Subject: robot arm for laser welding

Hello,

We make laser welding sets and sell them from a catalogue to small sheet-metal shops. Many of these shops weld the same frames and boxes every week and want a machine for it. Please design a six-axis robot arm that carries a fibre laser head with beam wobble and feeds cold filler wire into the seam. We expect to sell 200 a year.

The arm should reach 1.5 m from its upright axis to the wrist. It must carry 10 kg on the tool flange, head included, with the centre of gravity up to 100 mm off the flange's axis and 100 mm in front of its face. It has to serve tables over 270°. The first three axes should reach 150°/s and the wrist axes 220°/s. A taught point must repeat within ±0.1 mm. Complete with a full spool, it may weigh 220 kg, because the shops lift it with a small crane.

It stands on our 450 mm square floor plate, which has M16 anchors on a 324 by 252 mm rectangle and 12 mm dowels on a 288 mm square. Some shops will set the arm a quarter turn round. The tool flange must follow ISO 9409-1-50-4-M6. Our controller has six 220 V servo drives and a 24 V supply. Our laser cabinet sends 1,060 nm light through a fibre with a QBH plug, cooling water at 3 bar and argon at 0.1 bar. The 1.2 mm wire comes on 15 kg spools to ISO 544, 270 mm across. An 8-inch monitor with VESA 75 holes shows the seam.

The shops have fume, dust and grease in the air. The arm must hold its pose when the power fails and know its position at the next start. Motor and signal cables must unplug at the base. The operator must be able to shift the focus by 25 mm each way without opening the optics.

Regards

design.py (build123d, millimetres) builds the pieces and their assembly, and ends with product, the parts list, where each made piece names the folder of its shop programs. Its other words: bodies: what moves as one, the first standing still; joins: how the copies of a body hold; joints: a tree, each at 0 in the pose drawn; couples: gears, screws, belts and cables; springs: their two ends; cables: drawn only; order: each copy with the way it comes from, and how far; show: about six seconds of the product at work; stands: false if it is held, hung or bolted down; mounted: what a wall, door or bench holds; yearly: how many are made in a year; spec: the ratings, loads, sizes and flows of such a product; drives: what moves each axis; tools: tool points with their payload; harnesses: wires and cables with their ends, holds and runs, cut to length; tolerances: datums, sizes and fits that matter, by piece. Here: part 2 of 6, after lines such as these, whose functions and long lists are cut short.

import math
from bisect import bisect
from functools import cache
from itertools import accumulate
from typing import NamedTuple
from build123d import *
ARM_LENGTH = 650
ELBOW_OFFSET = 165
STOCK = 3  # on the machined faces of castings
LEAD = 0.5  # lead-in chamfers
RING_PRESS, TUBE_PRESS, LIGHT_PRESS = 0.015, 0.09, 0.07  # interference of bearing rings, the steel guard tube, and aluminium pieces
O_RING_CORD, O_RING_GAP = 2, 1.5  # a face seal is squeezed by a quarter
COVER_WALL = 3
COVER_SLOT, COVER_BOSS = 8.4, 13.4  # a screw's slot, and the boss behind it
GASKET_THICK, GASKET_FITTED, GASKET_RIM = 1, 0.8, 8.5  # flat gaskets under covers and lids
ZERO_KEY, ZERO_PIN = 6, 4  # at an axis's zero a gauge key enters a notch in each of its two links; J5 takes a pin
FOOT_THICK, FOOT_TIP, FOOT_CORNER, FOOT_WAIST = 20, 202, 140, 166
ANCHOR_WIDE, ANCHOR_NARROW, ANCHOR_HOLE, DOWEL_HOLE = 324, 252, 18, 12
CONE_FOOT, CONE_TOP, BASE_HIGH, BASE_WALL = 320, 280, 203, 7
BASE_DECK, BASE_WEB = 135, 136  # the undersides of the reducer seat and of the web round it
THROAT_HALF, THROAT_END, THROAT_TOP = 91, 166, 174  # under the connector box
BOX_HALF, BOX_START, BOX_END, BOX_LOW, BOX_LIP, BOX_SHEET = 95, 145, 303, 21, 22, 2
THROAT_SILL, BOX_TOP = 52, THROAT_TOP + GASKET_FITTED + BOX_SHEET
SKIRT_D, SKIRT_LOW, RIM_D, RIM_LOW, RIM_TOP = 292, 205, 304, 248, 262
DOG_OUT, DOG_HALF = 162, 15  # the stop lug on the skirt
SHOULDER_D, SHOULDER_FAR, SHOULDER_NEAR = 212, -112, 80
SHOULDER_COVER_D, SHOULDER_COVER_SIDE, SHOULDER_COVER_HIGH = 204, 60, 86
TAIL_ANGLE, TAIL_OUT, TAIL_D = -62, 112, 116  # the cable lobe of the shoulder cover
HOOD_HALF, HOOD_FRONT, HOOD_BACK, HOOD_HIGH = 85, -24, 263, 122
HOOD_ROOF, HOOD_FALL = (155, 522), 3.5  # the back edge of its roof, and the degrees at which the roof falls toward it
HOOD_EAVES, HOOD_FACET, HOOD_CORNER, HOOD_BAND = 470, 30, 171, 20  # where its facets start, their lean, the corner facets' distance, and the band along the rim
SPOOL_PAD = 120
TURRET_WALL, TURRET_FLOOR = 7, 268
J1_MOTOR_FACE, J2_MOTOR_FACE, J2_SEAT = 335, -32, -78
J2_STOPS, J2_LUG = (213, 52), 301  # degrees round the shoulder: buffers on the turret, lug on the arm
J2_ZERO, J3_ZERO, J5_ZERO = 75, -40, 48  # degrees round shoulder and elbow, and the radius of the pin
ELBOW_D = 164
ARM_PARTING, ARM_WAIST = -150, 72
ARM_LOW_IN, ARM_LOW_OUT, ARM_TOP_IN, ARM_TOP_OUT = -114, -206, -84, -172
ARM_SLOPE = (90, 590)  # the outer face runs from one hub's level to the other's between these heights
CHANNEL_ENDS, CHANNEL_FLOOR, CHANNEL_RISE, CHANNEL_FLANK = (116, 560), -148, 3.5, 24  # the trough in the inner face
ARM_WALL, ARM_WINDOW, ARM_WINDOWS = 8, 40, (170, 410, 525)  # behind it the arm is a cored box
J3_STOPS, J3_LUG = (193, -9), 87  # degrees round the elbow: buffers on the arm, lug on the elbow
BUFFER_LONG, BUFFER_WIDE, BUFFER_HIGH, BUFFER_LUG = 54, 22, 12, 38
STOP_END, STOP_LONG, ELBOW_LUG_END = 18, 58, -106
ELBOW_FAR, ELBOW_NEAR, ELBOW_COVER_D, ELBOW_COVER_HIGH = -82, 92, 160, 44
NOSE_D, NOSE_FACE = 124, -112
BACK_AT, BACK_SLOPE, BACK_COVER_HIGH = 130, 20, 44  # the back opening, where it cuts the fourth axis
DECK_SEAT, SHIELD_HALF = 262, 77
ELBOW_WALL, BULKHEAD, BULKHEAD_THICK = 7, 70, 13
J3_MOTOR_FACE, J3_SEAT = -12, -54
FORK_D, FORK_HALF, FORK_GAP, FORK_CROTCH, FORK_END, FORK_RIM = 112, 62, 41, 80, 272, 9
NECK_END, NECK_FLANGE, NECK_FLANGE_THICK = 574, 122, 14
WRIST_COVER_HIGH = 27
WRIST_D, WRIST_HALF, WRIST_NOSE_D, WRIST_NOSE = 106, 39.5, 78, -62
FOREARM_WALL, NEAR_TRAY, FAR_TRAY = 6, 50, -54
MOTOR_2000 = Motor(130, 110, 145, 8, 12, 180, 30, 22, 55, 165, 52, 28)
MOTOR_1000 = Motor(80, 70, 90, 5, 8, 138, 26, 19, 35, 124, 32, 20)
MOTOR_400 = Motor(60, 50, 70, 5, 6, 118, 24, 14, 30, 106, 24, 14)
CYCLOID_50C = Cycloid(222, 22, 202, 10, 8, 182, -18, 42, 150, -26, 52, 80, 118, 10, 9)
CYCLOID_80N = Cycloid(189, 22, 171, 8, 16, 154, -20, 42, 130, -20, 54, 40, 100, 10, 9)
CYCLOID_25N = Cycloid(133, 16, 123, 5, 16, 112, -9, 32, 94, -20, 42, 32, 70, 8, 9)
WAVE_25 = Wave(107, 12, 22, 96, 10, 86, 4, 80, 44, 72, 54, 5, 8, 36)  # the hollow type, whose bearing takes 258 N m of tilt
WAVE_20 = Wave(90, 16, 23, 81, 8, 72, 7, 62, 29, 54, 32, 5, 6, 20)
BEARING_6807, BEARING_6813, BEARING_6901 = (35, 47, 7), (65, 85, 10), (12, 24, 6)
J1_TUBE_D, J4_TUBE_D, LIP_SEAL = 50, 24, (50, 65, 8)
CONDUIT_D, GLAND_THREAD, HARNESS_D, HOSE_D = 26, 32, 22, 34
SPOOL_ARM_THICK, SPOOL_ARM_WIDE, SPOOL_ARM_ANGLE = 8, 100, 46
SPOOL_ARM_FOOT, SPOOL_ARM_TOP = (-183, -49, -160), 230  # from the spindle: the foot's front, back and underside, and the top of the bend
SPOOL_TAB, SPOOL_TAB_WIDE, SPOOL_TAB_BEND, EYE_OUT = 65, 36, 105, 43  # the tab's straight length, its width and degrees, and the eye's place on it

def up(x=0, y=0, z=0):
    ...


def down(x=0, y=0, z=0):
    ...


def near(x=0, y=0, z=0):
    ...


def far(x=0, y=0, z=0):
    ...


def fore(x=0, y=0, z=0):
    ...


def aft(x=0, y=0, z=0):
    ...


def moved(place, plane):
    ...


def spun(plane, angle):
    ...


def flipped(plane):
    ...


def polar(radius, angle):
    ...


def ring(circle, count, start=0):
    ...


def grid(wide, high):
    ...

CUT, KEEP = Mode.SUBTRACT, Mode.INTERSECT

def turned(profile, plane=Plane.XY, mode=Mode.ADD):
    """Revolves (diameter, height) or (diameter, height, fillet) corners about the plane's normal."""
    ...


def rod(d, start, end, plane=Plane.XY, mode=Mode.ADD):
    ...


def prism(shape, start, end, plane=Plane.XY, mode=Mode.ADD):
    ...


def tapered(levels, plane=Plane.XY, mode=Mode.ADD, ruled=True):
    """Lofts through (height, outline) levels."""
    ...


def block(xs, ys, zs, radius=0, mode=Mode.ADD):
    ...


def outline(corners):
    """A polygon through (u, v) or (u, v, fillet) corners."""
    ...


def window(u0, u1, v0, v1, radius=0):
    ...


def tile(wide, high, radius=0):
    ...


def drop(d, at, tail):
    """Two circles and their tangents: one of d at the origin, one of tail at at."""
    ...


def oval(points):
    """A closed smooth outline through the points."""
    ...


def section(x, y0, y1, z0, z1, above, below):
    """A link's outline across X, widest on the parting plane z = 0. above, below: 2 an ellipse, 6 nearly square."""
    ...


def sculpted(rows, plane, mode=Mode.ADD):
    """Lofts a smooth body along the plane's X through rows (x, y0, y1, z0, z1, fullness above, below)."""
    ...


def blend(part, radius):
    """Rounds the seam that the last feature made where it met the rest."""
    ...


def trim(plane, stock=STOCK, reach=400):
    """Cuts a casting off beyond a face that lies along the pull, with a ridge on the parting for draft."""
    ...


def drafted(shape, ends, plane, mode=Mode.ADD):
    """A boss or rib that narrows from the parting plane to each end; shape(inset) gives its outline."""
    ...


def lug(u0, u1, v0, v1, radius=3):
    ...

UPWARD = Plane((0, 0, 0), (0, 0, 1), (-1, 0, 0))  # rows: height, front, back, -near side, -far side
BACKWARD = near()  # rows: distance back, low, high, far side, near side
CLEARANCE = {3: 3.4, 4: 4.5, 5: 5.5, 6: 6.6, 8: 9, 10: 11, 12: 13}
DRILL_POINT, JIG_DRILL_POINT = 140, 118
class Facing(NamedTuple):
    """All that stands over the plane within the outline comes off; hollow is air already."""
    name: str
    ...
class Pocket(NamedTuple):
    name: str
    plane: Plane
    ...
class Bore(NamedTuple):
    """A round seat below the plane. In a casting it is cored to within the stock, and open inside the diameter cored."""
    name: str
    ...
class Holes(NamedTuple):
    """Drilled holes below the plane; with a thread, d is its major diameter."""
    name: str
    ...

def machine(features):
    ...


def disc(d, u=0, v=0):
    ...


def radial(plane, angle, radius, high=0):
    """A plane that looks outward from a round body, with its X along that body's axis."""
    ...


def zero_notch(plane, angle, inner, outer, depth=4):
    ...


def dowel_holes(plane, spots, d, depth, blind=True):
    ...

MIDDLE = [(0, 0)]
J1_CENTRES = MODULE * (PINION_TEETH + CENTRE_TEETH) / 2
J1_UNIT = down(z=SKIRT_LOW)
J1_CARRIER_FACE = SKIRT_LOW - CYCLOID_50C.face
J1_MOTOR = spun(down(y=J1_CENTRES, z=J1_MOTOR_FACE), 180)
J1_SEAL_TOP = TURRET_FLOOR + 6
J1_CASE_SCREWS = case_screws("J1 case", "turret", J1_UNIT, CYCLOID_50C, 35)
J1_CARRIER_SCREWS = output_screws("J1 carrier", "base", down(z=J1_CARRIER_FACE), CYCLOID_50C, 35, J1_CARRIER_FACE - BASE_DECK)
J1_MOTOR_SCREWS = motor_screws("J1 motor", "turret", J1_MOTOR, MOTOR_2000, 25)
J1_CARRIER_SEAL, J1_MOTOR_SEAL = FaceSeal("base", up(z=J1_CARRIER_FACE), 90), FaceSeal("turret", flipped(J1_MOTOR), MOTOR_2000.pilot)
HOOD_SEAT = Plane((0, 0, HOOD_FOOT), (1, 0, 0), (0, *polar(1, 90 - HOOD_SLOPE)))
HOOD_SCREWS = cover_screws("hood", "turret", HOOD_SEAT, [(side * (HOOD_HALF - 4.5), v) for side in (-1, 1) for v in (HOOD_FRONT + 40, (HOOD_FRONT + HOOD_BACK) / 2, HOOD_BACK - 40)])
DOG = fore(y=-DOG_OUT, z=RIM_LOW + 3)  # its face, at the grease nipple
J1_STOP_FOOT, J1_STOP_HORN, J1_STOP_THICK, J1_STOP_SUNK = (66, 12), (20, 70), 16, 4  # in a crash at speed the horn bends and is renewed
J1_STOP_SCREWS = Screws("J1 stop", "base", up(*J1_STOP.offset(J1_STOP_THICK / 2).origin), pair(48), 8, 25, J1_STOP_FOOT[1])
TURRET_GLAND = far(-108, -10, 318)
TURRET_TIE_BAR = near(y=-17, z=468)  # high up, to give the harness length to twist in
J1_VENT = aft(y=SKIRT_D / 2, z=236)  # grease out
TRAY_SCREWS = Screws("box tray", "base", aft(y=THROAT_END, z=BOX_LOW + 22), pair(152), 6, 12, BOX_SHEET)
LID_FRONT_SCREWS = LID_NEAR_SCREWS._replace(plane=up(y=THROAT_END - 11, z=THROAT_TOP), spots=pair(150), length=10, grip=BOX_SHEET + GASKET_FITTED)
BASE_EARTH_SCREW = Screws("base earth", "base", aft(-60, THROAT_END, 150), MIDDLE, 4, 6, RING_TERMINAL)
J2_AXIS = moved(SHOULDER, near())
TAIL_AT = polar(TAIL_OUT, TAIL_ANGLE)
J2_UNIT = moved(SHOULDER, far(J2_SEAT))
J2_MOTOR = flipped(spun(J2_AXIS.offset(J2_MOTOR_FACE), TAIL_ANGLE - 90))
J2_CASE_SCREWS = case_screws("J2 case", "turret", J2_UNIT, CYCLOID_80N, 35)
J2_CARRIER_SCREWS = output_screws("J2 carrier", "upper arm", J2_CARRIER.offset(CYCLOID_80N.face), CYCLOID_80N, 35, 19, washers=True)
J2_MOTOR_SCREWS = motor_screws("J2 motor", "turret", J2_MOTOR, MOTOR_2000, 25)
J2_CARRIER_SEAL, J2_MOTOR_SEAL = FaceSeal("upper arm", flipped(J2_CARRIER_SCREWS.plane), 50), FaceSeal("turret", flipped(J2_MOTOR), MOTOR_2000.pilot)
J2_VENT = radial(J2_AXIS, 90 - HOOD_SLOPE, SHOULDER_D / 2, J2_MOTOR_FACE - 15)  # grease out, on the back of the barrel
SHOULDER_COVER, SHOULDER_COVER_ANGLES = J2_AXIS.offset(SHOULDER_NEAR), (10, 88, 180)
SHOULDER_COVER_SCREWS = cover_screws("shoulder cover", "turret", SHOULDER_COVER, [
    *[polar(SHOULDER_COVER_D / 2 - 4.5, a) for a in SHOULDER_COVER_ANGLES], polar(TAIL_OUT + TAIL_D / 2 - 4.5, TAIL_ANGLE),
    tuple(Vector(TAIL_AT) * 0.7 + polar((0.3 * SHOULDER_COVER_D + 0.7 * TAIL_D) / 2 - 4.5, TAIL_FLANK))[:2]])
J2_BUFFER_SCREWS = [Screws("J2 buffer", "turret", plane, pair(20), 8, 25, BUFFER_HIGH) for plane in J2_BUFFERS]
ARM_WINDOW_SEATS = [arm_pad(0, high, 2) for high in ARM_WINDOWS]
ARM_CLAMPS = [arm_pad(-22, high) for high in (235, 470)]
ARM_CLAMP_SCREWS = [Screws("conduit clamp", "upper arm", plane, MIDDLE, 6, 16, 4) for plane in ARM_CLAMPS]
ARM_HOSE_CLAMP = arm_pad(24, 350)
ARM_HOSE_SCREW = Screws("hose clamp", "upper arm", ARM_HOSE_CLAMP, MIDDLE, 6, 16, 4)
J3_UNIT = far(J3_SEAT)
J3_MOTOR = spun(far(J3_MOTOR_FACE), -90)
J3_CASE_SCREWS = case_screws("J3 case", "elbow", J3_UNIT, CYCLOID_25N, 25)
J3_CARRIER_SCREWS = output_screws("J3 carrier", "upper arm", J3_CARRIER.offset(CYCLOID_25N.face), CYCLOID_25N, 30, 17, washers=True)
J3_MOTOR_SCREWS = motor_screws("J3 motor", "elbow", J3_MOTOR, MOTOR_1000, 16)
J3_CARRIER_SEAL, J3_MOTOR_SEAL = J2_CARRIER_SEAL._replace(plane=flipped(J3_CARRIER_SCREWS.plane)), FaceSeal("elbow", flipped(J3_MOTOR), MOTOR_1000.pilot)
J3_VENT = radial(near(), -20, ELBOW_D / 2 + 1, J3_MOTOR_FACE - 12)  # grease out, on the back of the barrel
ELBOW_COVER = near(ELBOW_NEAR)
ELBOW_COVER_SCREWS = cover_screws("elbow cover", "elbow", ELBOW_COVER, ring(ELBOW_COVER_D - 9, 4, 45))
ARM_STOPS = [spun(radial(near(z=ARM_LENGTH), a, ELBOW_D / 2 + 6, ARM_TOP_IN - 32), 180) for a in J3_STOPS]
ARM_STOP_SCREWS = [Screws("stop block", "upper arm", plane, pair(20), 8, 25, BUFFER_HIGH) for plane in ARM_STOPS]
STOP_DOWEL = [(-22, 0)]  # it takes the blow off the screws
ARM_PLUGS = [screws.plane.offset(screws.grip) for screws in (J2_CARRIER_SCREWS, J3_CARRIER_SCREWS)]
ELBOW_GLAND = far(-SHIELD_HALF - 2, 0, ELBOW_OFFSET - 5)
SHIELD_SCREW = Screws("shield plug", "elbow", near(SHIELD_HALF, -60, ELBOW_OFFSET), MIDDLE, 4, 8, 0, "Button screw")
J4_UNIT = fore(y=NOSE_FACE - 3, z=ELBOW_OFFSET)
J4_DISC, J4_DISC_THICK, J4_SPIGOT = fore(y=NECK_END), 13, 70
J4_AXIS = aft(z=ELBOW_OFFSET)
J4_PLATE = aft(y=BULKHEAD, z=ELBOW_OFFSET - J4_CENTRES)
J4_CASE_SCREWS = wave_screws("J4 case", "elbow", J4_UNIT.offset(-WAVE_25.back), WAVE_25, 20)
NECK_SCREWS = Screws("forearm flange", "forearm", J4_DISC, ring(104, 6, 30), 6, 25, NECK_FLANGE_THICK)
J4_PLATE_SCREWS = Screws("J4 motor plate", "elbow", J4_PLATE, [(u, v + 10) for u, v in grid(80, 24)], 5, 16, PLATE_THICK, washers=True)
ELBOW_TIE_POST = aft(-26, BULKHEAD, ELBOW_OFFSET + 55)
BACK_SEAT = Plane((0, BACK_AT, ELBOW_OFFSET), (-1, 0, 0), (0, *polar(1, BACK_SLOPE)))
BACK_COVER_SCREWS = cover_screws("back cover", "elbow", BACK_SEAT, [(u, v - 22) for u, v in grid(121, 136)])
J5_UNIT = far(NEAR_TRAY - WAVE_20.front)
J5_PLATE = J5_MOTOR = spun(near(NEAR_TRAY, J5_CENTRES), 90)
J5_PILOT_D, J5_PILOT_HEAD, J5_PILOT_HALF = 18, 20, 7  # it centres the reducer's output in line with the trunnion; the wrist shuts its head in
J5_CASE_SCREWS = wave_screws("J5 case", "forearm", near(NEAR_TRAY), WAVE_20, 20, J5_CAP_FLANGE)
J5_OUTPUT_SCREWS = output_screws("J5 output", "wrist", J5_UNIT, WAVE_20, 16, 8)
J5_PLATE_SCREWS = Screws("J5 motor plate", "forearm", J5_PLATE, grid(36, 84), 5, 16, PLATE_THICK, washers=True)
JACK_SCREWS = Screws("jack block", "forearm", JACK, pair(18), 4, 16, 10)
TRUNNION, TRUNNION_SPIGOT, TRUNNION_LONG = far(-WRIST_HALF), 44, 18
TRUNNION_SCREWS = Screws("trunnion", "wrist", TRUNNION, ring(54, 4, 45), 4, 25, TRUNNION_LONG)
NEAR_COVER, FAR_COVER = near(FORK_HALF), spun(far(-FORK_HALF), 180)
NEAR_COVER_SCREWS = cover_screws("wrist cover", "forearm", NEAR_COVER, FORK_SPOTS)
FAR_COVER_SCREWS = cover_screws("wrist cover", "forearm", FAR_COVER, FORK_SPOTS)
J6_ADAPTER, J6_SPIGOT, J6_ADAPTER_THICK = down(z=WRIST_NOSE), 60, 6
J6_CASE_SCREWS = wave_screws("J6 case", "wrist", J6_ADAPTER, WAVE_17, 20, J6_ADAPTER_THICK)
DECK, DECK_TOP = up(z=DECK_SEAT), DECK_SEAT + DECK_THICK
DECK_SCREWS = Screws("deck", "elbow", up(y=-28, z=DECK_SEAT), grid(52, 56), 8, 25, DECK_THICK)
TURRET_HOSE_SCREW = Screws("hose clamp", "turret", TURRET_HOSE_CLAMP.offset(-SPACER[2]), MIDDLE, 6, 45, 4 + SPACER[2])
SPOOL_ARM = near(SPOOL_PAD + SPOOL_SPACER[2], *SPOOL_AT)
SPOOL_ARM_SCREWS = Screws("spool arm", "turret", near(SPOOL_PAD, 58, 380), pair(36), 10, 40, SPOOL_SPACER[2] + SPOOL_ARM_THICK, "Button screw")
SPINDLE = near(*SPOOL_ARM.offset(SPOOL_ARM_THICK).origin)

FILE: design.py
SPINDLE_D, SPINDLE_COLLAR, HUB_FLANGE, HUB_BEARING, SPRING_FITTED = 20, 4, 6, 72, 18
HUB = SPINDLE.offset(SPINDLE_COLLAR)
SPOOL = HUB.offset(HUB_FLANGE)
BRAKE_WASHER, SPINDLE_FLAT = (28, 10.5, 3), 4  # the flat keeps the washer from turning
BRAKE_SEAT = HUB.offset(HUB_BEARING + BRAKE_WASHER[2])


def strip_edge(side, high):
    """Where the spool arm's front (-1) or back (1) edge is at a height."""
    run, rise = polar(1, SPOOL_ARM_ANGLE)
    return (high * run + side * SPOOL_ARM_WIDE / 2) / rise


TAB_RADIUS, TAB_CORNER = 12, 8
TAB_ROOT = SPOOL_ARM_TOP - TAB_RADIUS - SPOOL_ARM_THICK
TAB_FRONT = strip_edge(-1, TAB_ROOT - 1)
TAB_AXIS = Axis((TAB_FRONT, TAB_ROOT, SPOOL_ARM_THICK + TAB_RADIUS), (1, 0, 0))
TAB = Plane(Pos(TAB_AXIS.position) * Rot(SPOOL_TAB_BEND, 0, 0) * Pos(SPOOL_TAB_WIDE / 2, 0, -TAB_RADIUS))  # its underside, from the end of the bend
WIRE_EYE = moved(SPOOL_ARM.location * TAB.location, up(y=EYE_OUT))
EYE_TAIL = 9
LINER_START = flipped(WIRE_EYE).offset(EYE_TAIL)


# ---------------------------------------------------------------- The cast links: skin (as cast, with stock), core, machining

TURRET_ROWS = [(256, -148, 149, -128, 138, 2.1, 2.1), (266, -148, 149, -100, 118, 2.9, 2.9), (280, -149, 149, -82, 108, 3.8, 4.2), (300, -151, 149, -77, 105, 4.2, 5.5),
               (345, -158, 149, -76, 104, 4.2, 6), (375, -172, 149, -76, 103, 4.2, 6), (405, -196, 149, -76, 102, 4.2, 6), (450, -205, 149, -76, 98, 4.4, 6),
               (540, -205, 149, -76, 90, 5, 6)]
TURRET_ROOM_ROWS = [(TURRET_FLOOR, -138, 138, -70, 98, 3.6, 3.6), (300, -143, 141, -69, 97, 4.2, 5.5), (345, -150, 141, -69, 97, 4.2, 6), (375, -163, 141, -69, 96, 4.2, 6),
                    (405, -186, 141, -69, 95, 4.2, 6), (450, -195, 141, -69, 91, 4.4, 6), (520, -195, 141, -69, 84, 5, 6)]
ELBOW_BACK = (46, 243, -70, 70, 3.6, 3.6)
ELBOW_HEAD_ROWS = [(-135, 103, 227, -62, 62, 2, 2), (NOSE_FACE, 102, 227, -62, 62, 2, 2), (-85, 92, 230, -63, 63, 2.2, 2.2), (-55, 68, 236, -66, 66, 2.6, 2.6),
                   (-15, 50, 240, -69, 69, 3.1, 3.1), (30, 46, 243, -70, 70, 3.4, 3.4), (70, *ELBOW_BACK), (130, *ELBOW_BACK), (230, *ELBOW_BACK)]
SHIELD = [(-88, 178), (-62, 197), (10, 211), (66, 214), (98, 194), (122, 140), (108, 117), (30, 128), (-54, 153)]
NECK_ROWS = [(130, -53, 53, -57, 57, 4, 4), (220, -48, 48, -55, 55, 3.4, 3.4), (290, -43, 43, -46, 46, 2.6, 2.6), (360, -42, 42, -42, 42, 2.1, 2.1),
             (470, -45, 45, -45, 45, 2, 2), (515, -49, 49, -49, 49, 2, 2), (545, -57, 57, -57, 57, 2, 2), (562, -60, 60, -60, 60, 2, 2)]
NECK_ROOM_ROWS = [(200, -42, 42, -39, 39, 3.4, 3.4), (290, -37, 37, -39, 39, 2.6, 2.6), (360, -35, 35, -35, 35, 2.1, 2.1), (470, -37, 37, -37, 37, 2, 2), (552, -38, 38, -38, 38, 2, 2)]
NECK_RIBS, NECK_RIB_D, NECK_RIB_ENDS = (17, 163, 197, 343), 16, ((268, 37), (540, 41))  # degrees round the neck; each end's distance back and radius
TIE_POST = [(0, 0), (9, 0), (9, 30), (12, 32), (12, 35), (0, 35)]  # for a cable tie
SHROUD = [(84, 34), (84, 46), (58, 56), (58, 100), (67, 100), (67, 59), (94, 49), (94, 34)]  # it keeps the harness off the J4 shaft
TIE_BRIDGE = 16  # over the middle of the forearm
PRINT = 40  # how far a core's print stands out


def inside(rows, wall):
    return [(x, y0 + wall, y1 - wall, z0 + wall, z1 - wall, *full) for x, y0, y1, z0, z1, *full in rows]


def cored(steps, plane, mode=Mode.ADD):
    """The core for stepped bores, (diameter, depth) below the plane, with a print above it."""
    d = steps[0][0] - 2 * STOCK
    profile = [(0, PRINT + d / 30), (d - 3, PRINT), (d, STOCK - 1)]
    for d, depth in steps:
        profile += [(d - 2 * STOCK, profile[-1][1]), (d - 2 * STOCK, STOCK - depth)]
    turned([*dict.fromkeys(profile), (0, profile[-1][1])], plane, mode)


def foot_outline(inset):
    side = [(-FOOT_CORNER, inset - FOOT_TIP, 25), (0, inset - FOOT_WAIST, 250), (FOOT_CORNER, inset - FOOT_TIP, 25)]
    return outline([(*tuple(Vector(u, v).rotate(Axis.Z, 90 * k))[:2], r) for k in range(4) for u, v, r in side])


@cache
def base_skin():
    with BuildPart() as part:
        turned([(0, 10), (CONE_FOOT + 3, 10), (CONE_TOP + 4, 140, 300), (CONE_TOP, BASE_HIGH + STOCK), (0, BASE_HIGH + STOCK)], spun(up(), 90))
        drafted(foot_outline, [FOOT_THICK + STOCK], up(z=-STOCK))
        blend(part, 7)
        drafted(lug(-THROAT_HALF, THROAT_HALF, 60, THROAT_END + 6, 4), [THROAT_TOP + 2 * STOCK], up(z=-STOCK))
    return part.part


@cache
def base_core():
    foot, top = CONE_FOOT - 2 * BASE_WALL, CONE_TOP - 2 * BASE_WALL
    under, seat = BASE_DECK - STOCK, J1_CARRIER_FACE + STOCK
    with BuildPart() as part:
        turned([(0, -PRINT), (foot - 3, -PRINT), (foot, -STOCK), (foot, FOOT_THICK), (top + 4, BASE_WEB, 14), (176, BASE_WEB, 8), (160, under, 4), (44, under), (44, seat),
                (144, seat), (144, seat + 5), (164, seat + 5), (174, seat - 1, 10), (top + 2, seat - 1, 8), (top, BASE_HIGH + STOCK), (top - 3, BASE_HIGH + PRINT), (0, BASE_HIGH + PRINT)])
        prism(window(-66, 66, THROAT_SILL, 128, 12), 100, THROAT_END + 10, aft())
        prism(window(-80, 80, THROAT_SILL, 128, 12), 100, THROAT_END - 10, aft())
    return part.part


ANCHORS, DOWEL_SQUARE = grid(ANCHOR_WIDE, ANCHOR_NARROW), (ANCHOR_WIDE + ANCHOR_NARROW) / 2
BASE_CUTS = [
    Facing("foot", down(), foot_outline(-8), disc(CONE_FOOT - 20)),
    Facing("screw seat", down(z=BASE_DECK), disc(180), disc(40)),
    J1_CARRIER_SCREWS.clear(),
    Holes("anchors", down(), [*ANCHORS, *grid(ANCHOR_NARROW, ANCHOR_WIDE)], ANCHOR_HOLE, FOOT_THICK),
    Holes("locating holes", down(), grid(DOWEL_SQUARE, DOWEL_SQUARE), DOWEL_HOLE, FOOT_THICK),
    Facing("rim", up(z=BASE_HIGH), disc(CONE_TOP + 4), disc(CONE_TOP - 20)),
    Facing("carrier collar", up(z=J1_CARRIER_FACE + 5), disc(180), disc(140)),
    Bore("carrier seat", up(z=J1_CARRIER_FACE + 5), CYCLOID_50C.carrier, 5, 44, LEAD),
    J1_CARRIER_SEAL.recess(44),
    Bore("guard tube seat", up(z=J1_CARRIER_FACE - O_RING_GAP), J1_TUBE_D, J1_CARRIER_SCREWS.grip - O_RING_GAP, 44, LEAD),
    Facing("box roof", up(z=THROAT_TOP), window(-THROAT_HALF - 12, THROAT_HALF + 12, BOX_START - 1, THROAT_END + 20, 10)),
    Pocket("J1 stop seat", J1_STOP_SCREWS.plane.offset(J1_STOP_SUNK), Pos(0, 4) * tile(J1_STOP_FOOT[0] + 0.2, J1_STOP_THICK + 17, 4.2), J1_STOP_SUNK),
    J1_STOP_SCREWS.tapped(),
    zero_notch(up(z=BASE_HIGH), -90, CONE_TOP / 2 - BASE_WALL - 4, CONE_TOP / 2),
    LID_FRONT_SCREWS.tapped(),
    Facing("box face", aft(y=THROAT_END), window(-THROAT_HALF - 12, THROAT_HALF + 12, FOOT_THICK + 0.5, THROAT_TOP + 14, 10), window(-64, 64, 54, 126, 12)),
    TRAY_SCREWS.tapped(),
    BASE_EARTH_SCREW.tapped(),
]


def hood_outline(inset=0, ends=0, radius=30):
    half, front, back = HOOD_HALF - inset, HOOD_FRONT + ends, HOOD_BACK - ends
    return outline([(-half, front + 2, radius), (0, front), (half, front + 2, radius), (half, back - 2, radius), (0, back), (-half, back - 2, radius)])


def buffer_seat(side):
    """The lug that carries and backs a shoulder buffer, seen along the axis."""
    r, half = SHOULDER_D / 2, BUFFER_WIDE / 2 + 0.2
    return lambda inset: outline([(r - 8, side * (inset - half)), (r + 4, side * (inset - half)), (r + 4, side * half), (r + 15 - inset, side * half),
                                  (r + 15 - inset, side * (half + 10 - inset)), (r - 8, side * (half + 12 - inset))])


@cache
def turret_rim():
    with BuildPart() as part:
        prism(drop(RIM_D, (0, 74), 230), RIM_LOW - 10, RIM_TOP + 10)
        trim(up(z=RIM_TOP), 1)
        trim(down(z=RIM_LOW), 1)
        fillet([e for e in part.edges() if e.center().Z > RIM_TOP - 1 and e.bounding_box().size.X > 1], 5)
    return part.part


@cache
def turret_skin():
    with BuildPart() as part:
        sculpted(TURRET_ROWS, UPWARD)
        trim(up(z=525))
        turned([(0, -150), (SHOULDER_D - 3, -150), (SHOULDER_D + 4, 0, 300), (SHOULDER_COVER_D - 3, 120), (0, 120)], spun(J2_AXIS, 270))
        blend(part, 30)
        rod(330, SHOULDER_NEAR + STOCK, 160, J2_AXIS, CUT)
        rod(330, SHOULDER_FAR - STOCK, -160, J2_AXIS, CUT)
        tapered([(0, drop(SHOULDER_COVER_D - 2, TAIL_AT, TAIL_D + 14)), (SHOULDER_NEAR + STOCK, drop(SHOULDER_COVER_D - 6, TAIL_AT, TAIL_D + 4))], J2_AXIS)
        extrude(Pos(Z=20) * (HOOD_SEAT * hood_outline()), 320, dir=(0, 0, -1))  # the tower of the J1 motor
        split(bisect_by=up(z=RIM_LOW + 6))
        drafted(lug(24, 92, 252, 402, 8), [SPOOL_PAD + STOCK], near())
        trim(HOOD_SEAT)
        add(turret_rim())
        rod(SKIRT_D, SKIRT_LOW - 10, RIM_LOW + 4, spun(up(), 90))
        drafted(lug(-DOG_OUT - STOCK, 10 - SKIRT_D / 2, SKIRT_LOW - 15, RIM_TOP), (-DOG_HALF, DOG_HALF), near())
        trim(down(z=SKIRT_LOW), STOCK + 1)
        turned([(0, -12), (56, -12), (44, STOCK), (0, STOCK)], TURRET_GLAND)
        turned([(0, -26), (32, -26), (22, STOCK), (0, STOCK)], TURRET_HOSE_SCREW.plane)
        for angle, side in zip(J2_STOPS, (-1, 1)):
            prism(buffer_seat(side)(0), SHOULDER_FAR - STOCK, SHOULDER_FAR + BUFFER_LUG, spun(J2_AXIS, angle))
    return part.part


@cache
def turret_core():
    pinion = up(y=J1_CENTRES)
    with BuildPart() as part:
        sculpted(TURRET_ROOM_ROWS, UPWARD)
        split(bisect_by=HOOD_SEAT.offset(-TURRET_WALL), keep=Keep.BOTTOM)
        extrude(Pos(Z=70) * (HOOD_SEAT * hood_outline(9, 13, 20)), 400, dir=(0, 0, -1))
        trim(HOOD_SEAT, PRINT)
        split(bisect_by=up(z=TURRET_FLOOR))
        prism(window(34, 82, 275, 358, 6), 60, SPOOL_PAD - 8, near())
        turned([(226, SKIRT_LOW - 5), (276, SKIRT_LOW - 5), (276, RIM_LOW + 4, 6), (226, RIM_LOW + 4, 6)])
        rod(SHOULDER_D - 4, -130, J2_SEAT + 8, J2_AXIS, CUT)  # round the J2 reducer
        rod(SHOULDER_D - 22, -130, J2_MOTOR_FACE + STOCK, J2_AXIS, CUT)
        block((-110, 90), (36, 200), (J1_MOTOR_FACE - 16, J1_MOTOR_FACE - 6), mode=CUT)  # the J1 motor's shelf
        prism(tile(129, 129, 16), J1_MOTOR_FACE - 16, J1_MOTOR_FACE + STOCK, pinion, CUT)
        turned([(0, SKIRT_LOW - 12), (82, SKIRT_LOW - 12), (82, J1_MOTOR_FACE - 32), (118, J1_MOTOR_FACE - 14), (0, J1_MOTOR_FACE - 14)], pinion, CUT)
        rod(12, -110, 90, TURRET_TIE_BAR, CUT)
        turned(TIE_POST, down(*TURRET_TIE_BAR.origin), CUT)
        block((-26, 26), (J1_CENTRES, 150), (SKIRT_LOW - 12, RIM_LOW + 8), mode=CUT)
        rod(84, TURRET_FLOOR - 1, J1_SEAL_TOP, mode=CUT)
        block((-12, 12), (-150, -100), (207, 260), mode=CUT)  # behind the stop lug, round the grease way
        turned([(0, SKIRT_LOW - 9), (276, SKIRT_LOW - 5.6), (276, SKIRT_LOW - STOCK), (176, SKIRT_LOW - STOCK), (176, RIM_LOW + 7, 4), (58, RIM_LOW + 7),
                (58, J1_SEAL_TOP + 2), (0, J1_SEAL_TOP + 2)])
        prism(outline(ring(274, 14, 90)), STOCK + 1, PRINT + 8, J1_UNIT)
        trim(J1_UNIT, PRINT)
        turned([(0, 229), (66, 229, 3), (66, J1_MOTOR_FACE - 28), (104, J1_MOTOR_FACE - 9), (104, J1_MOTOR_FACE + 5), (0, J1_MOTOR_FACE + 5)], pinion)
        cored([(194, J2_SEAT - SHOULDER_FAR), (CYCLOID_80N.body, J2_SEAT - SHOULDER_FAR + 22), (MOTOR_2000.pilot, 100)], flipped(J2_AXIS.offset(SHOULDER_FAR)))
        rod(SHOULDER_COVER_D - 20, J2_MOTOR_FACE + STOCK, 30, J2_AXIS)
        tapered([(h, drop(SHOULDER_COVER_D - less, TAIL_AT, TAIL_D - less)) for h, less in ((TURRET_WALL + 1, 11), (SHOULDER_NEAR - 16, 18), (SHOULDER_NEAR + PRINT, 21))], J2_AXIS)
    return part.part


TURRET_CUTS = [
    Facing("J1 seat", J1_UNIT, disc(2 * DOG_OUT + 12), disc(170)),
    Bore("J1 pilot", J1_UNIT, CYCLOID_50C.body, 20, 176, LEAD),
    Bore("lip seal seat", down(z=RIM_LOW + 7), LIP_SEAL[1], LIP_SEAL[2] + 1, 58, LEAD),
    J1_CASE_SCREWS.tapped(),
    zero_notch(J1_UNIT, -90, SKIRT_D / 2 - 12, DOG_OUT + STOCK, 8),
    Facing("shoulder face", flipped(J2_AXIS.offset(SHOULDER_FAR)), disc(SHOULDER_D + 44), disc(180)),
    Bore("J2 seat", flipped(J2_AXIS.offset(SHOULDER_FAR)), 194, J2_SEAT - SHOULDER_FAR, 148),
    Bore("J2 pilot", J2_UNIT, CYCLOID_80N.body, 22, 104, LEAD),
    J2_CASE_SCREWS.tapped(),
    Facing("gland seat", TURRET_GLAND, disc(52)),
    Holes("gland", TURRET_GLAND, MIDDLE, GLAND_THREAD, 13, 13, fine=1.5),
    zero_notch(flipped(J2_AXIS.offset(SHOULDER_FAR)), 180 - J2_ZERO, SHOULDER_D / 2 - 6, SHOULDER_D / 2),
    Facing("cover face", SHOULDER_COVER, drop(SHOULDER_COVER_D + 44, TAIL_AT, TAIL_D + 20), drop(SHOULDER_COVER_D - 26, TAIL_AT, TAIL_D - 26)),
    Facing("J2 motor face", flipped(J2_MOTOR), disc(174), disc(100), STOCK + 1),
    J2_MOTOR_SEAL.recess(104, O_RING_GAP),
    Bore("J2 motor pilot", flipped(J2_MOTOR.offset(O_RING_GAP)), MOTOR_2000.pilot, 23, 104, LEAD),
    J2_MOTOR_SCREWS.tapped(),
    SHOULDER_COVER_SCREWS.tapped(),
    Facing("spool pad", near(SPOOL_PAD), window(14, 102, 352, 412, 10)),
    SPOOL_ARM_SCREWS.tapped(),
    Facing("J1 motor face", flipped(J1_MOTOR), tile(138, 138, 26), disc(100), STOCK + 1),
    J1_MOTOR_SEAL.recess(104, O_RING_GAP),
    Bore("J1 motor pilot", flipped(J1_MOTOR.offset(O_RING_GAP)), MOTOR_2000.pilot, 6, 104, LEAD),
    J1_MOTOR_SCREWS.tapped(16),
    Facing("hood seat", HOOD_SEAT, hood_outline(-24, -12), hood_outline(14, 22, 20)),
    HOOD_SCREWS._replace(grip=COVER_WALL).tapped(),
    Facing("J2 outlet seat", J2_VENT, disc(22), high=STOCK),
    Holes("J2 grease outlet", J2_VENT, MIDDLE, 8, (SHOULDER_D - MOTOR_2000.pilot) / 2 + 1, 12),
    Facing("stop lug", DOG, window(-26, 26, -60, 22, 10), high=4),
    Holes("grease way", DOG, MIDDLE, 8, DOG_OUT - CYCLOID_50C.body / 2 + 7, 10),
    Facing("hose clamp seat", TURRET_HOSE_SCREW.plane, disc(30)),
    TURRET_HOSE_SCREW.tapped(),
    Holes("grease outlet", J1_VENT, MIDDLE, 8, 14, 14),
    *[screws.tapped(14) for screws in J2_BUFFER_SCREWS],
]


def arm_outline(inset):
    """Both hubs, joined by hollow flanks."""
    low, top, waist = SHOULDER_D / 2 + 1 - inset, ELBOW_D / 2 + 2 - inset, ARM_WAIST - inset
    start, end = Vector(polar(low, 12)), Vector(0, ARM_LENGTH) + polar(top, -6)
    with BuildSketch() as sketch:
        with BuildLine():
            flank = Spline(start, (waist, 360), end, tangents=[polar(1, 102), polar(1, 84)])
            mirror(flank, Plane.YZ)
            ThreePointArc(start, (0, -low), (-start.X, start.Y))
            ThreePointArc(end, (0, ARM_LENGTH + top), (-end.X, end.Y))
        make_face()
    return sketch.face()


def channel_outline(side, end):
    low, top = CHANNEL_ENDS
    right = [(72 - side, end, 18), (57 - side, 234, 1500), (64 - side, top - low - end, 22)]
    return outline(right + [(-u, v, r) for u, v, r in reversed(right)])


def cut_channel(wall=0):
    """The trough with its sloping flanks; with a wall, the metal that lines it too."""
    floor = Plane(near(CHANNEL_FLOOR, z=CHANNEL_ENDS[0]).location * Rot(CHANNEL_RISE, 0, 0))
    levels = ((0, CHANNEL_FLANK, 9), (2, CHANNEL_FLANK - 6, 5), (18, 0, 1), (65, -2, -2))
    tapered([(h - wall, channel_outline(side - wall / 2, end - wall)) for h, side, end in levels], floor, CUT)


def arm_side(inset=0):
    """The inner and outer faces, seen from the front."""
    inner = [(ARM_LOW_IN - 19, -120), (ARM_LOW_IN - 19, 160, 900), (ARM_TOP_IN - 14, 560, 300), (ARM_TOP_IN - 3, 620, 200), (ARM_TOP_IN - 3, 750)]
    outer = [(ARM_TOP_OUT, 750), (ARM_TOP_OUT, ARM_SLOPE[1], 900), (ARM_LOW_OUT, ARM_SLOPE[0], 900), (ARM_LOW_OUT, -120)]
    return outline([(x - inset, *rest) for x, *rest in inner] + [(x + inset, *rest) for x, *rest in outer])


@cache
def arm_skin():
    with BuildPart() as part:
        drafted(arm_outline, (-70, 70), near(ARM_PARTING))
        prism(arm_side(), -120, 120, fore(), KEEP)
        fillet([e for e in part.edges() if min(abs(e.position_at(t).X - ARM_PARTING) for t in (0, 1)) > 10 and e.geom_type != GeomType.LINE], 10)
        for d, face, high in ((SHOULDER_D, ARM_LOW_IN, 0), (ELBOW_D, ARM_TOP_IN, ARM_LENGTH)):
            turned([(0, face - 24), (d - 0.6, face - 24), (d - 2, face + STOCK), (0, face + STOCK)], near(z=high))
        drafted(lug(90, SHOULDER_D / 2 + 19, -11, 11), (-12, ARM_LOW_IN - 1 - ARM_PARTING), spun(near(ARM_PARTING), J2_LUG))
        for angle in J3_STOPS:
            drafted(lug(70, ELBOW_D / 2 + 10, -14, 14), (-6, ARM_TOP_IN - 2 - ARM_PARTING), spun(near(ARM_PARTING, z=ARM_LENGTH), angle))
        cut_channel()
        for d, plane in zip((SHOULDER_D - 44, ELBOW_D - 40), ARM_PLUGS):
            turned([(0, STOCK), (d, STOCK, 6), (d + 8, 70), (0, 70)], plane, CUT)
        for unit, screws in ((CYCLOID_80N, J2_CARRIER_SCREWS), (CYCLOID_25N, J3_CARRIER_SCREWS)):
            turned([(0, STOCK), (unit.carrier - 8, STOCK, 3), (unit.carrier - 5, 30), (0, 30)], flipped(screws.plane), CUT)
        for d, planes in ((24, (*ARM_CLAMPS, ARM_HOSE_CLAMP)), (ARM_WINDOW + 10, ARM_WINDOW_SEATS)):
            for plane in planes:
                turned([(0, -8), (d + 8, -8), (d, STOCK), (0, STOCK)], plane)
    return part.part


@cache
def arm_core():
    """It runs from hub to hub, and stands on a print in each window."""
    with BuildPart() as part:
        prism(arm_outline(ARM_WALL + 1), -70, 70, near(ARM_PARTING))
        prism(arm_side(ARM_WALL), -120, 120, fore(), KEEP)
        block((-250, 0), (-120, 120), (CHANNEL_ENDS[0] - 4, CHANNEL_ENDS[1] + 2), mode=KEEP)
        fillet([e for e in part.edges() if e.bounding_box().size.Z > 1], 5)
        cut_channel(ARM_WALL)
        for plane in ARM_WINDOW_SEATS:
            cored([(ARM_WINDOW, 20)], plane)
    return part.part


ARM_TOOLING_HOLES = [Holes("tooling hole", near(inner), [spot], 8, inner - outer + 2)  # beside the hubs, where the arm is solid
                     for inner, outer, spot in ((ARM_LOW_IN - 18, ARM_LOW_OUT, (70, 96)), (ARM_TOP_IN - 8, ARM_TOP_OUT, (58, 578)))]

ARM_CUTS = [
    *ARM_TOOLING_HOLES,
    Facing("shoulder hub", near(ARM_LOW_IN), disc(SHOULDER_D + 2), disc(120)),
    Bore("room for the J2 case", near(ARM_LOW_IN), CYCLOID_80N.body + 6, 9, 120),
    Bore("J2 carrier seat", near(ARM_LOW_IN - 9), CYCLOID_80N.carrier, 9, 0, LEAD),
    Facing("elbow hub", near(ARM_TOP_IN, z=ARM_LENGTH), disc(ELBOW_D + 2), disc(84)),
    Bore("room for the J3 case", near(ARM_TOP_IN, z=ARM_LENGTH), CYCLOID_25N.body + 6, 5, 84),
    Bore("J3 carrier seat", near(ARM_TOP_IN - 5, z=ARM_LENGTH), CYCLOID_25N.carrier, 7, 0, LEAD),
    J2_CARRIER_SEAL.recess(0),
    J3_CARRIER_SEAL.recess(0),
    zero_notch(near(ARM_LOW_IN), J2_ZERO, SHOULDER_D / 2 - 6, SHOULDER_D / 2),
    zero_notch(near(ARM_TOP_IN, z=ARM_LENGTH), J3_ZERO, ELBOW_D / 2 - 7, ELBOW_D / 2),
    Facing("J2 screw seat", ARM_PLUGS[0], disc(126), high=STOCK + 1),
    Facing("J3 screw seat", ARM_PLUGS[1], disc(92), high=STOCK + 1),
    J2_CARRIER_SCREWS.clear(),
    J3_CARRIER_SCREWS.clear(),
    *[Holes("grease plug", plane, MIDDLE, 8, 19, 19) for plane in ARM_PLUGS],
    *[Facing("clamp seat", plane, disc(30)) for plane in (*ARM_CLAMPS, ARM_HOSE_CLAMP)],
    *[Facing("window seat", plane, disc(ARM_WINDOW + 14)) for plane in ARM_WINDOW_SEATS],
    *[Bore("core window", plane, ARM_WINDOW, ARM_WALL + 4, ARM_WINDOW - 2 * STOCK) for plane in ARM_WINDOW_SEATS],
    *[screws.tapped(ARM_WALL + 5) for screws in (*ARM_CLAMP_SCREWS, ARM_HOSE_SCREW)],
    *[Pocket("stop seat", spun(near(ARM_TOP_IN, z=ARM_LENGTH), angle), window(ELBOW_D / 2 + 6, ELBOW_D / 2 + 30, -27, 27, 11), 74) for angle in J3_STOPS],
    *[screws.tapped() for screws in ARM_STOP_SCREWS],
    *[dowel_holes(plane, STOP_DOWEL, 8, 14)._replace(point=JIG_DRILL_POINT) for plane in ARM_STOPS],
]


def shield(scale):
    return oval([(20 + (u - 20) * (1 + (scale - 1) / 3), 168 + (v - 168) * scale) for u, v in SHIELD])


def back_outline(inset):
    """The elbow's section in the slanted plane of its back cover."""
    low, top, far_side, near_side, *full = ELBOW_BACK
    stretch = 1 / math.cos(math.radians(BACK_SLOPE))
    wire = section(0, (low - ELBOW_OFFSET) * stretch + inset, (top - ELBOW_OFFSET) * stretch - inset, far_side + inset, near_side - inset, *full)
    return Face(UPWARD * wire)


def elbow_lug():
    """It reaches over the arm's hub, to meet the stops on the whole length of their pads."""
    with BuildPart() as part:
        drafted(lug(60, ELBOW_D / 2 + 27, -13, 13), [ELBOW_LUG_END], spun(near(), J3_LUG))
        turned([(0, -1), (ELBOW_D + 11, -1, 2), (ELBOW_D + 13, 30), (0, 30)], far(ELBOW_FAR), CUT)
    return part.part


@cache
def elbow_skin():
    with BuildPart() as part:
        turned([(0, -130), (ELBOW_D - 4, -130), (ELBOW_D + 3, 0, 300), (ELBOW_COVER_D - 2, 130), (0, 130)], spun(near(), -90))
        sculpted(ELBOW_HEAD_ROWS, BACKWARD)
        blend(part, 20)
        block((ELBOW_FAR - STOCK, ELBOW_NEAR + STOCK), (-300, 300), (-300, 300), mode=KEEP)
        tapered([(-SHIELD_HALF, shield(1)), (-40, shield(1.35)), (40, shield(1.35)), (SHIELD_HALF, shield(1))], near())
        turned([(0, -6), (48, -6), (44, STOCK), (0, STOCK)], ELBOW_GLAND)
        drafted(lug(-78, 26, 205, DECK_SEAT + STOCK + 1, 4), (-42, 42), near())
        add(elbow_lug())
        trim(BACK_SEAT)
        trim(fore(y=NOSE_FACE))
    return part.part


@cache
def elbow_core():
    with BuildPart() as part:
        sculpted(inside(ELBOW_HEAD_ROWS[:6], ELBOW_WALL) + inside(ELBOW_HEAD_ROWS[6:], ELBOW_WALL + 2), BACKWARD)
        trim(BACK_SEAT, PRINT)
        split(bisect_by=aft(y=NOSE_FACE + 38))
        block((-80, 80), (BULKHEAD - BULKHEAD_THICK, BULKHEAD + STOCK), (48, 250), mode=CUT)
        turned([(0, -90), (156, -90), (156, -46), (130, -33), (116, -33), (116, J3_MOTOR_FACE + STOCK), (0, J3_MOTOR_FACE + STOCK)], near(), CUT)  # round the J3 reducer
        prism(window(-33, 33, -32, 35, 6), MOTOR_400.cap - MOTOR_400.length - 3, 10, J4_PLATE)
        rod(50, -MOTOR_400.length - 3, -20, J4_PLATE)
        rod(37, BULKHEAD - 20, BULKHEAD + 10, J4_AXIS)
        for side in (-1, 1):
            rod(28, BULKHEAD - 20, BULKHEAD + 10, aft(side * 38, z=ELBOW_OFFSET + 38))
        cored([(109, 19), (WAVE_25.tail, 50)], fore(y=NOSE_FACE, z=ELBOW_OFFSET))
        cored([(140, J3_SEAT - ELBOW_FAR), (100, J3_SEAT - ELBOW_FAR + 22), (MOTOR_1000.pilot, 90)], far(ELBOW_FAR))
        room = ELBOW_COVER_D - 18
        turned([(0, J3_MOTOR_FACE + STOCK), (room + 8, J3_MOTOR_FACE + STOCK, 4), (room, ELBOW_NEAR - 16), (room - 3, ELBOW_NEAR + PRINT), (0, ELBOW_NEAR + PRINT)], near())
        prism(outline([(-45, 46, 4), (25, 46), (25, 84, 8), (-45, 84, 4)]), J3_MOTOR_FACE + STOCK + 1, 38, near())  # a hand's way from the barrel to the J4 motor's sockets
        prism(window(-46, -26, 47, 80, 4), -20, 0, near())
        turned(TIE_POST, ELBOW_TIE_POST, CUT)
        turned(SHROUD, J4_AXIS.offset(NOSE_FACE), CUT)
    return part.part


ELBOW_TOOLING_HOLES = Holes("tooling holes", J3_UNIT, ring(128, 4, 45), CLEARANCE[6], J3_MOTOR_FACE + STOCK + 2 - J3_SEAT)  # outside the grease
ELBOW_CUTS = [
    Facing("elbow face", far(ELBOW_FAR), disc(ELBOW_D + 10), disc(130)),
    Bore("J3 seat", far(ELBOW_FAR), 140, J3_SEAT - ELBOW_FAR, 94),
    ELBOW_TOOLING_HOLES,
    Bore("room for the carrier", J3_UNIT, 100, 22, 64),
    Bore("J3 pilot", J3_UNIT, CYCLOID_25N.body, 10, 100, LEAD),
    J3_CASE_SCREWS.tapped(),
    zero_notch(far(ELBOW_FAR), 180 - J3_ZERO, ELBOW_D / 2 - 7, ELBOW_D / 2),
    Facing("gland seat", ELBOW_GLAND, disc(50)),
    Holes("gland", ELBOW_GLAND, MIDDLE, GLAND_THREAD, 20, 20, fine=1.5),
    Facing("cover face", ELBOW_COVER, disc(ELBOW_D + 10), disc(136)),
    Facing("J3 motor face", flipped(J3_MOTOR), disc(110), disc(60), STOCK + 1),
    J3_MOTOR_SEAL.recess(64, O_RING_GAP),
    Bore("J3 motor pilot", flipped(J3_MOTOR.offset(O_RING_GAP)), MOTOR_1000.pilot, 19, 64, 0.3),
    J3_MOTOR_SCREWS.tapped(),
    ELBOW_COVER_SCREWS.tapped(),
    Facing("nose", J4_UNIT.offset(-3), disc(NOSE_D + 8), disc(100)),
    Bore("J4 seat", J4_UNIT.offset(-3), 109, WAVE_25.back - 3, 74),
    Bore("J4 pilot", J4_CASE_SCREWS.plane, WAVE_25.tail, 20, 74, LEAD),
    J4_CASE_SCREWS.tapped(),
    zero_notch(J4_UNIT.offset(-3), 180, NECK_FLANGE / 2 - 4, NOSE_D / 2),
    Facing("back seat", BACK_SEAT, back_outline(-8), back_outline(14)),
    BACK_COVER_SCREWS.tapped(),
    Facing("bulkhead", J4_PLATE, outline([(-32, -32, 10), (32, -32, 10), (50, -12, 10), (50, 36, 10), (24, 103, 10), (-24, 103, 10), (-50, 36, 10), (-50, -12, 10)]), high=STOCK + 0.5),
    Bore("J4 bearing seat", J4_AXIS.offset(BULKHEAD), BEARING_6807[1] - RING_PRESS, BULKHEAD_THICK + 1, 37, LEAD),
    J4_PLATE_SCREWS.tapped(BULKHEAD_THICK),
    Facing("deck seat", DECK, window(-50, 50, -86, 34, 10)),
    DECK_SCREWS.tapped(),
    SHIELD_SCREW.tapped(),
    Holes("accessory thread", near(SHIELD_HALF, 38, 155), MIDDLE, 5, 10, 8, True),
    Holes("J3 grease outlet", J3_VENT, MIDDLE, 8, (ELBOW_D - MOTOR_1000.pilot) / 2 + 2, 12),
]


def fork_outline(inset):
    r, tail = FORK_D / 2 - inset, FORK_END - inset
    with BuildSketch() as sketch:
        with BuildLine():
            ThreePointArc((0, r), (-r, 0), (0, -r))
            Bezier((0, -r), (120, -r), (170, -r), (212, 8 - r))
            Bezier((212, 8 - r), (254 - inset / 2, 16 - r - inset / 10.5), (tail, inset / 2 - 24), (tail, 0))
            Bezier((tail, 0), (tail, 24 - inset / 2), (254 - inset / 2, r - 16 + inset / 10.5), (212, r - 8))
            Bezier((212, r - 8), (170, r), (120, r), (0, r))
        make_face()
    return sketch.face()


@cache
def forearm_skin():
    with BuildPart() as part:
        drafted(lambda inset: fork_outline(inset - 2), (-FORK_HALF - STOCK, FORK_HALF + STOCK), near())
        sculpted(NECK_ROWS, BACKWARD)
        turned([(0, 550), (NECK_FLANGE - 12, 550), (NECK_FLANGE, 556, 3), (NECK_FLANGE, NECK_END + 10), (0, NECK_END + 10)], aft())
        trim(aft(y=NECK_END))
        for angle in (30, 150, 210, 330):  # flutes that lead to the flange screws
            start = spun(fore(y=296), angle).from_local_coords((54, 0, 0))
            end = spun(fore(y=520), angle).from_local_coords((56, 0, 0))
            long = (end - start).length
            turned([(0, 0), (26, 40, 60), (26, long, 12), (0, long)], Plane(start, z_dir=end - start), CUT)
        for angle in NECK_RIBS:
            start, end = (spun(fore(y=y), angle).from_local_coords((out, 0, 0)) for y, out in NECK_RIB_ENDS)
            rod(NECK_RIB_D, 0, (end - start).length, Plane(start, z_dir=end - start))
    return part.part


def fork_gap(inset):
    return window(inset - FORK_D / 2 - PRINT, FORK_CROTCH + 1 - inset, inset - FORK_D / 2 - 25, FORK_D / 2 + 25 - inset, 4)


@cache
def forearm_core():
    with BuildPart() as part:
        prism(fork_outline(FOREARM_WALL), -FORK_GAP, FORK_GAP, near())
        block((-50, 50), (FORK_CROTCH + FOREARM_WALL + 2, 250), (-60, 60), mode=KEEP)
        sculpted(NECK_ROOM_ROWS, BACKWARD)
        cored([(J4_SPIGOT, 30)], aft(y=NECK_END))
        for plane, floor, rim in ((near(), NEAR_TRAY + STOCK, FORK_RIM + STOCK), (spun(far(), 180), -FAR_TRAY, FORK_RIM + 1)):
            tapered([(floor, fork_outline(rim)), (FORK_HALF, fork_outline(rim)), (FORK_HALF + PRINT / 2, fork_outline(rim + 1))], plane)
        prism(tile(66, 70, 6), -15, 8, J5_PLATE)
        prism(window(110, 248, -27, 27, 16), FAR_TRAY - 2, -30, near())
        block((FAR_TRAY, FAR_TRAY + 5), (100, 256), (TIE_BRIDGE - 3.5, TIE_BRIDGE + 3.5), mode=CUT)  # a bridge for the cable ties
    return part.part


@cache
def fork_core():
    with BuildPart() as part:
        drafted(fork_gap, (STOCK - FORK_GAP, FORK_GAP - STOCK), near())
    return part.part


def scallop(plane, across, floor):
    """The pocket for a flange screw's head; the plane's X runs along the forearm."""
    return Pocket("screw pocket", plane.offset(NECK_FLANGE / 2 + 1), window(470, NECK_END - NECK_FLANGE_THICK, across - 8, across + 8, 3), NECK_FLANGE / 2 + 1 - floor)


CHEEK_CAST = NEAR_TRAY - FORK_GAP + STOCK
FOREARM_CUTS = [
    Facing("near cheek", NEAR_COVER, fork_outline(-4), fork_outline(14)),
    Pocket("belt tray", NEAR_COVER, fork_outline(FORK_RIM), FORK_HALF - NEAR_TRAY),
    Bore("J5 pilot", near(NEAR_TRAY), WAVE_20.nose, CHEEK_CAST + 1, None, LEAD),
    J5_CASE_SCREWS.tapped(CHEEK_CAST),
    J5_PLATE_SCREWS.tapped(NEAR_TRAY - FORK_GAP),
    JACK_SCREWS.tapped(NEAR_TRAY - FORK_GAP),
    NEAR_COVER_SCREWS.tapped(),
    Facing("far cheek", FAR_COVER, fork_outline(-4), fork_outline(14)),
    Bore("trunnion way", far(FAR_TRAY), BEARING_6813[1] - 6, STOCK + 1 - FAR_TRAY - FORK_GAP),
    Bore("bearing seat", far(FAR_TRAY), BEARING_6813[1] - RING_PRESS, BEARING_6813[2], BEARING_6813[1] - 6, LEAD),
    FAR_COVER_SCREWS.tapped(),
    Holes("zero pin", far(FAR_TRAY, J5_ZERO), MIDDLE, ZERO_PIN, STOCK - FAR_TRAY - FORK_GAP, reamed=True),
    *[Pocket("inner cheek", plane.offset(FORK_D / 2 + 3), Pos(side * (FORK_GAP - 11), 0) * tile(22, FORK_D + 28, 10.3), FORK_D / 2 + 3.5) for plane in (up(), down()) for side in (-1, 1)],
    *[scallop(plane, across, 39) for plane in (near(), spun(far(), 180)) for across in (-26, 26)],
    *[scallop(spun(plane, 90), 0, 46) for plane in (up(), down())],
    Facing("flange", aft(y=NECK_END), disc(NECK_FLANGE + 6), disc(60)),
    Bore("flange pilot", aft(y=NECK_END), J4_SPIGOT, 5, 64, LEAD),
    Holes("flange screws", aft(y=NECK_END), NECK_SCREWS.spots, CLEARANCE[6], NECK_FLANGE_THICK),
    zero_notch(aft(y=NECK_END), 0, NECK_FLANGE / 2 - 4, NECK_FLANGE / 2),
]


@cache
def wrist_skin():
    with BuildPart() as part:
        turned([(0, -60), (WRIST_D - 2, -60), (WRIST_D + 2, 0, 100), (WRIST_D - 2, 60), (0, 60)], spun(near(), 90))
        rod(WRIST_NOSE_D, WRIST_NOSE - 10, 0)
        blend(part, 8)
        block((-WRIST_HALF - STOCK, WRIST_HALF + STOCK), (-80, 80), (-80, 80), mode=KEEP)
        trim(J6_ADAPTER)
    return part.part


@cache
def wrist_core():
    with BuildPart() as part:
        turned([(0, -29), (WRIST_D - 12, -29, 5), (WRIST_D - 12, 30, 5), (56, 30), (50, 24), (0, 24)], near())
        cored([(TRUNNION_SPIGOT, 20)], TRUNNION)
        cored([(J6_SPIGOT, 34)], spun(J6_ADAPTER, 90))
    return part.part


WRIST_PLUG = fore(y=-WRIST_D / 2 - 1)
WRIST_CUTS = [
    Facing("near face", near(WRIST_HALF), window(-62, 62, -74, 62, 20)),
    Bore("J5 output seat", near(WRIST_HALF), WAVE_20.output + 2, WRIST_HALF - NEAR_TRAY + WAVE_20.front),
    Facing("far face", TRUNNION, window(-62, 62, -74, 62, 20)),
    Bore("trunnion pilot", TRUNNION, TRUNNION_SPIGOT, 12, 38, LEAD),
    Facing("screw seat", J5_UNIT.offset(J5_OUTPUT_SCREWS.grip), disc(43), high=STOCK),
    Bore("J5 output pilot", flipped(J5_UNIT), J5_PILOT_D, J5_OUTPUT_SCREWS.grip, None, LEAD),
    J5_OUTPUT_SCREWS.clear(),
    TRUNNION_SCREWS.tapped(10.5),
    Holes("zero pin", far(-WRIST_HALF, z=J5_ZERO), MIDDLE, ZERO_PIN, 6, blind=True, reamed=True),
    Facing("nose", J6_ADAPTER, disc(WRIST_NOSE_D + 14), disc(50)),
    Bore("J6 pilot", J6_ADAPTER, J6_SPIGOT, 30, 54, LEAD),
    J6_CASE_SCREWS.tapped(),
    zero_notch(J6_ADAPTER, 0, WRIST_NOSE_D / 2 - 4, WRIST_NOSE_D / 2),
    Holes("vent plug", WRIST_PLUG, MIDDLE, 8, 8, 8),
]


def casting(skin, cores, cuts):
    with BuildPart() as part:
        add(skin)
        for core in cores:
            add(core, mode=CUT)
        machine(cuts)
    return part.part


def make_base():
    return casting(base_skin(), [base_core()], BASE_CUTS)


def make_turret():
    return casting(turret_skin(), [turret_core()], TURRET_CUTS)


def make_upper_arm():
    return casting(arm_skin(), [arm_core()], ARM_CUTS)


def make_elbow():
    return casting(elbow_skin(), [elbow_core()], ELBOW_CUTS)


def make_forearm():
    return casting(forearm_skin(), [forearm_core(), fork_core()], FOREARM_CUTS)


def make_wrist():
    return casting(wrist_skin(), [wrist_core()], WRIST_CUTS)


# ---------------------------------------------------------------- Moulded covers


class Cover(NamedTuple):
    levels: object  # wall -> (height, outline) levels of the outside (0) or of the room
    slots: list  # each screw's spot, and the way in which its slot opens
    facets: object = None  # wall -> cuts flats off what the levels give
    rounded_from: float = 1  # the height above which the room's creases are rounded


def cover_body(cover, wall):
    tapered(cover.levels(wall))
    if cover.facets:
        cover.facets(wall)


def cover_outside(cover):
    top = cover.levels(0)[-1][0] + 2
    with BuildPart() as part:
        cover_body(cover, 0)
        for spot, way in cover.slots:
            tapered([(h, Pos(*spot) * Rot(0, 0, way) * drop(COVER_SLOT + h / 25, (16, 0), COVER_SLOT + 1 + h / 25)) for h in (COVER_WALL, top)], mode=CUT)
            rod(CLEARANCE[4], -1, COVER_WALL + 1, up(*spot), CUT)
    return part.part


def creases(part):
    """The edges at which two faces meet at an angle."""
    normals = {}
    for face in part.faces():
        for edge in face.edges():
            normals.setdefault(edge, []).append(face.normal_at(edge @ 0.5))
    return [edge for edge, ways in normals.items() if ways[0].get_angle(ways[-1]) > 8]


def cover_room(cover):
    """The inside: a round boss stands behind each slot, and the corners are rounded with half the wall"""
    high = cover.levels(0)[-1][0] + 3
    with BuildPart() as part:
        cover_body(cover, COVER_WALL)
        plain = part.part
        with Locations([Pos(*spot, -1) * Rot(0, 0, way) for spot, way in cover.slots]):
            bosses = Cone(COVER_BOSS / 2, COVER_BOSS / 2 + high / 50, high, align=(Align.CENTER, Align.CENTER, Align.MIN), mode=CUT)
        feet = [edge for edge in new_edges(plain, bosses, combined=part.part) if edge.center().Z > 0.01]
        fillet(feet + [edge for edge in creases(part.part) if edge not in feet and edge.center().Z > cover.rounded_from], COVER_WALL / 2)
    return part.part


def moulding(cover):
    with BuildPart() as part:
        add(cover_outside(cover))
        add(cover_room(cover), mode=CUT)
    return part.part


def shoulder_cover_levels(wall):
    return [(0, drop(SHOULDER_COVER_D - 2 * wall, TAIL_AT, TAIL_D - 2 * wall)),
            (SHOULDER_COVER_SIDE - wall / 2, drop(SHOULDER_COVER_D - 4 - 2 * wall, TAIL_AT, TAIL_D - 4 - 2 * wall)),
            (SHOULDER_COVER_HIGH - wall, drop(150 - wall, polar(76, TAIL_ANGLE), 80 - wall / 2))]


def hood_levels(wall):
    return [(0, hood_outline(wall, 1.4 * wall, 30 - wall)), (HOOD_HIGH, hood_outline(3 + wall, HOOD_HIGH + 1.4 * wall, 14 - wall))]


def hood_facets(wall):
    """A flat roof, and five facets that lean in from the eaves; a band stays along the rim. They are laid out in the turret's frame."""
    back = HOOD_SEAT.offset(GASKET_FITTED).location.inverse()
    split(bisect_by=moved(back, Plane((0, *HOOD_ROOF), z_dir=(0, *polar(1, 90 - HOOD_FALL))).offset(-wall)), keep=Keep.BOTTOM)
    rear = HOOD_SEAT.from_local_coords((0, HOOD_BACK)).Y
    for way, out in ((0, HOOD_HALF - 1), (45, HOOD_CORNER), (90, rear), (135, HOOD_CORNER), (180, HOOD_HALF - 1)):
        with BuildPart(mode=Mode.PRIVATE) as waste:
            prism(tile(500, 500), -wall, 100, moved(back * radial(up(), way, out, HOOD_EAVES).location * Rot(0, HOOD_FACET, 0), up()))
            if way in (0, 180):
                split(bisect_by=moved(Rot(0, 0, way) * Pos(HOOD_HALF, 0, HOOD_BAND) * Rot(0, 45, 0), up(z=-wall)))
        add(waste.part, mode=CUT)


def elbow_cover_levels(wall):
    return [(0, disc(ELBOW_COVER_D - 2 * wall)), (30 - wall / 4, disc(ELBOW_COVER_D - 3 - 2 * wall)), (ELBOW_COVER_HIGH - wall, disc(142 - 1.2 * wall))]


def back_cover_levels(wall):
    return [(0, back_outline(wall)), (6 - wall / 3, back_outline(0.2 + wall)), (BACK_COVER_HIGH - wall, back_outline(24 + 0.6 * wall))]


def wrist_cover_levels(wall):
    return [(0, fork_outline(wall)), (9 - wall / 3, fork_outline(0.4 + wall)), (WRIST_COVER_HIGH - wall, fork_outline(14 + wall / 2))]


def opening(screws, ways):
    return list(zip(screws.spots, ways))
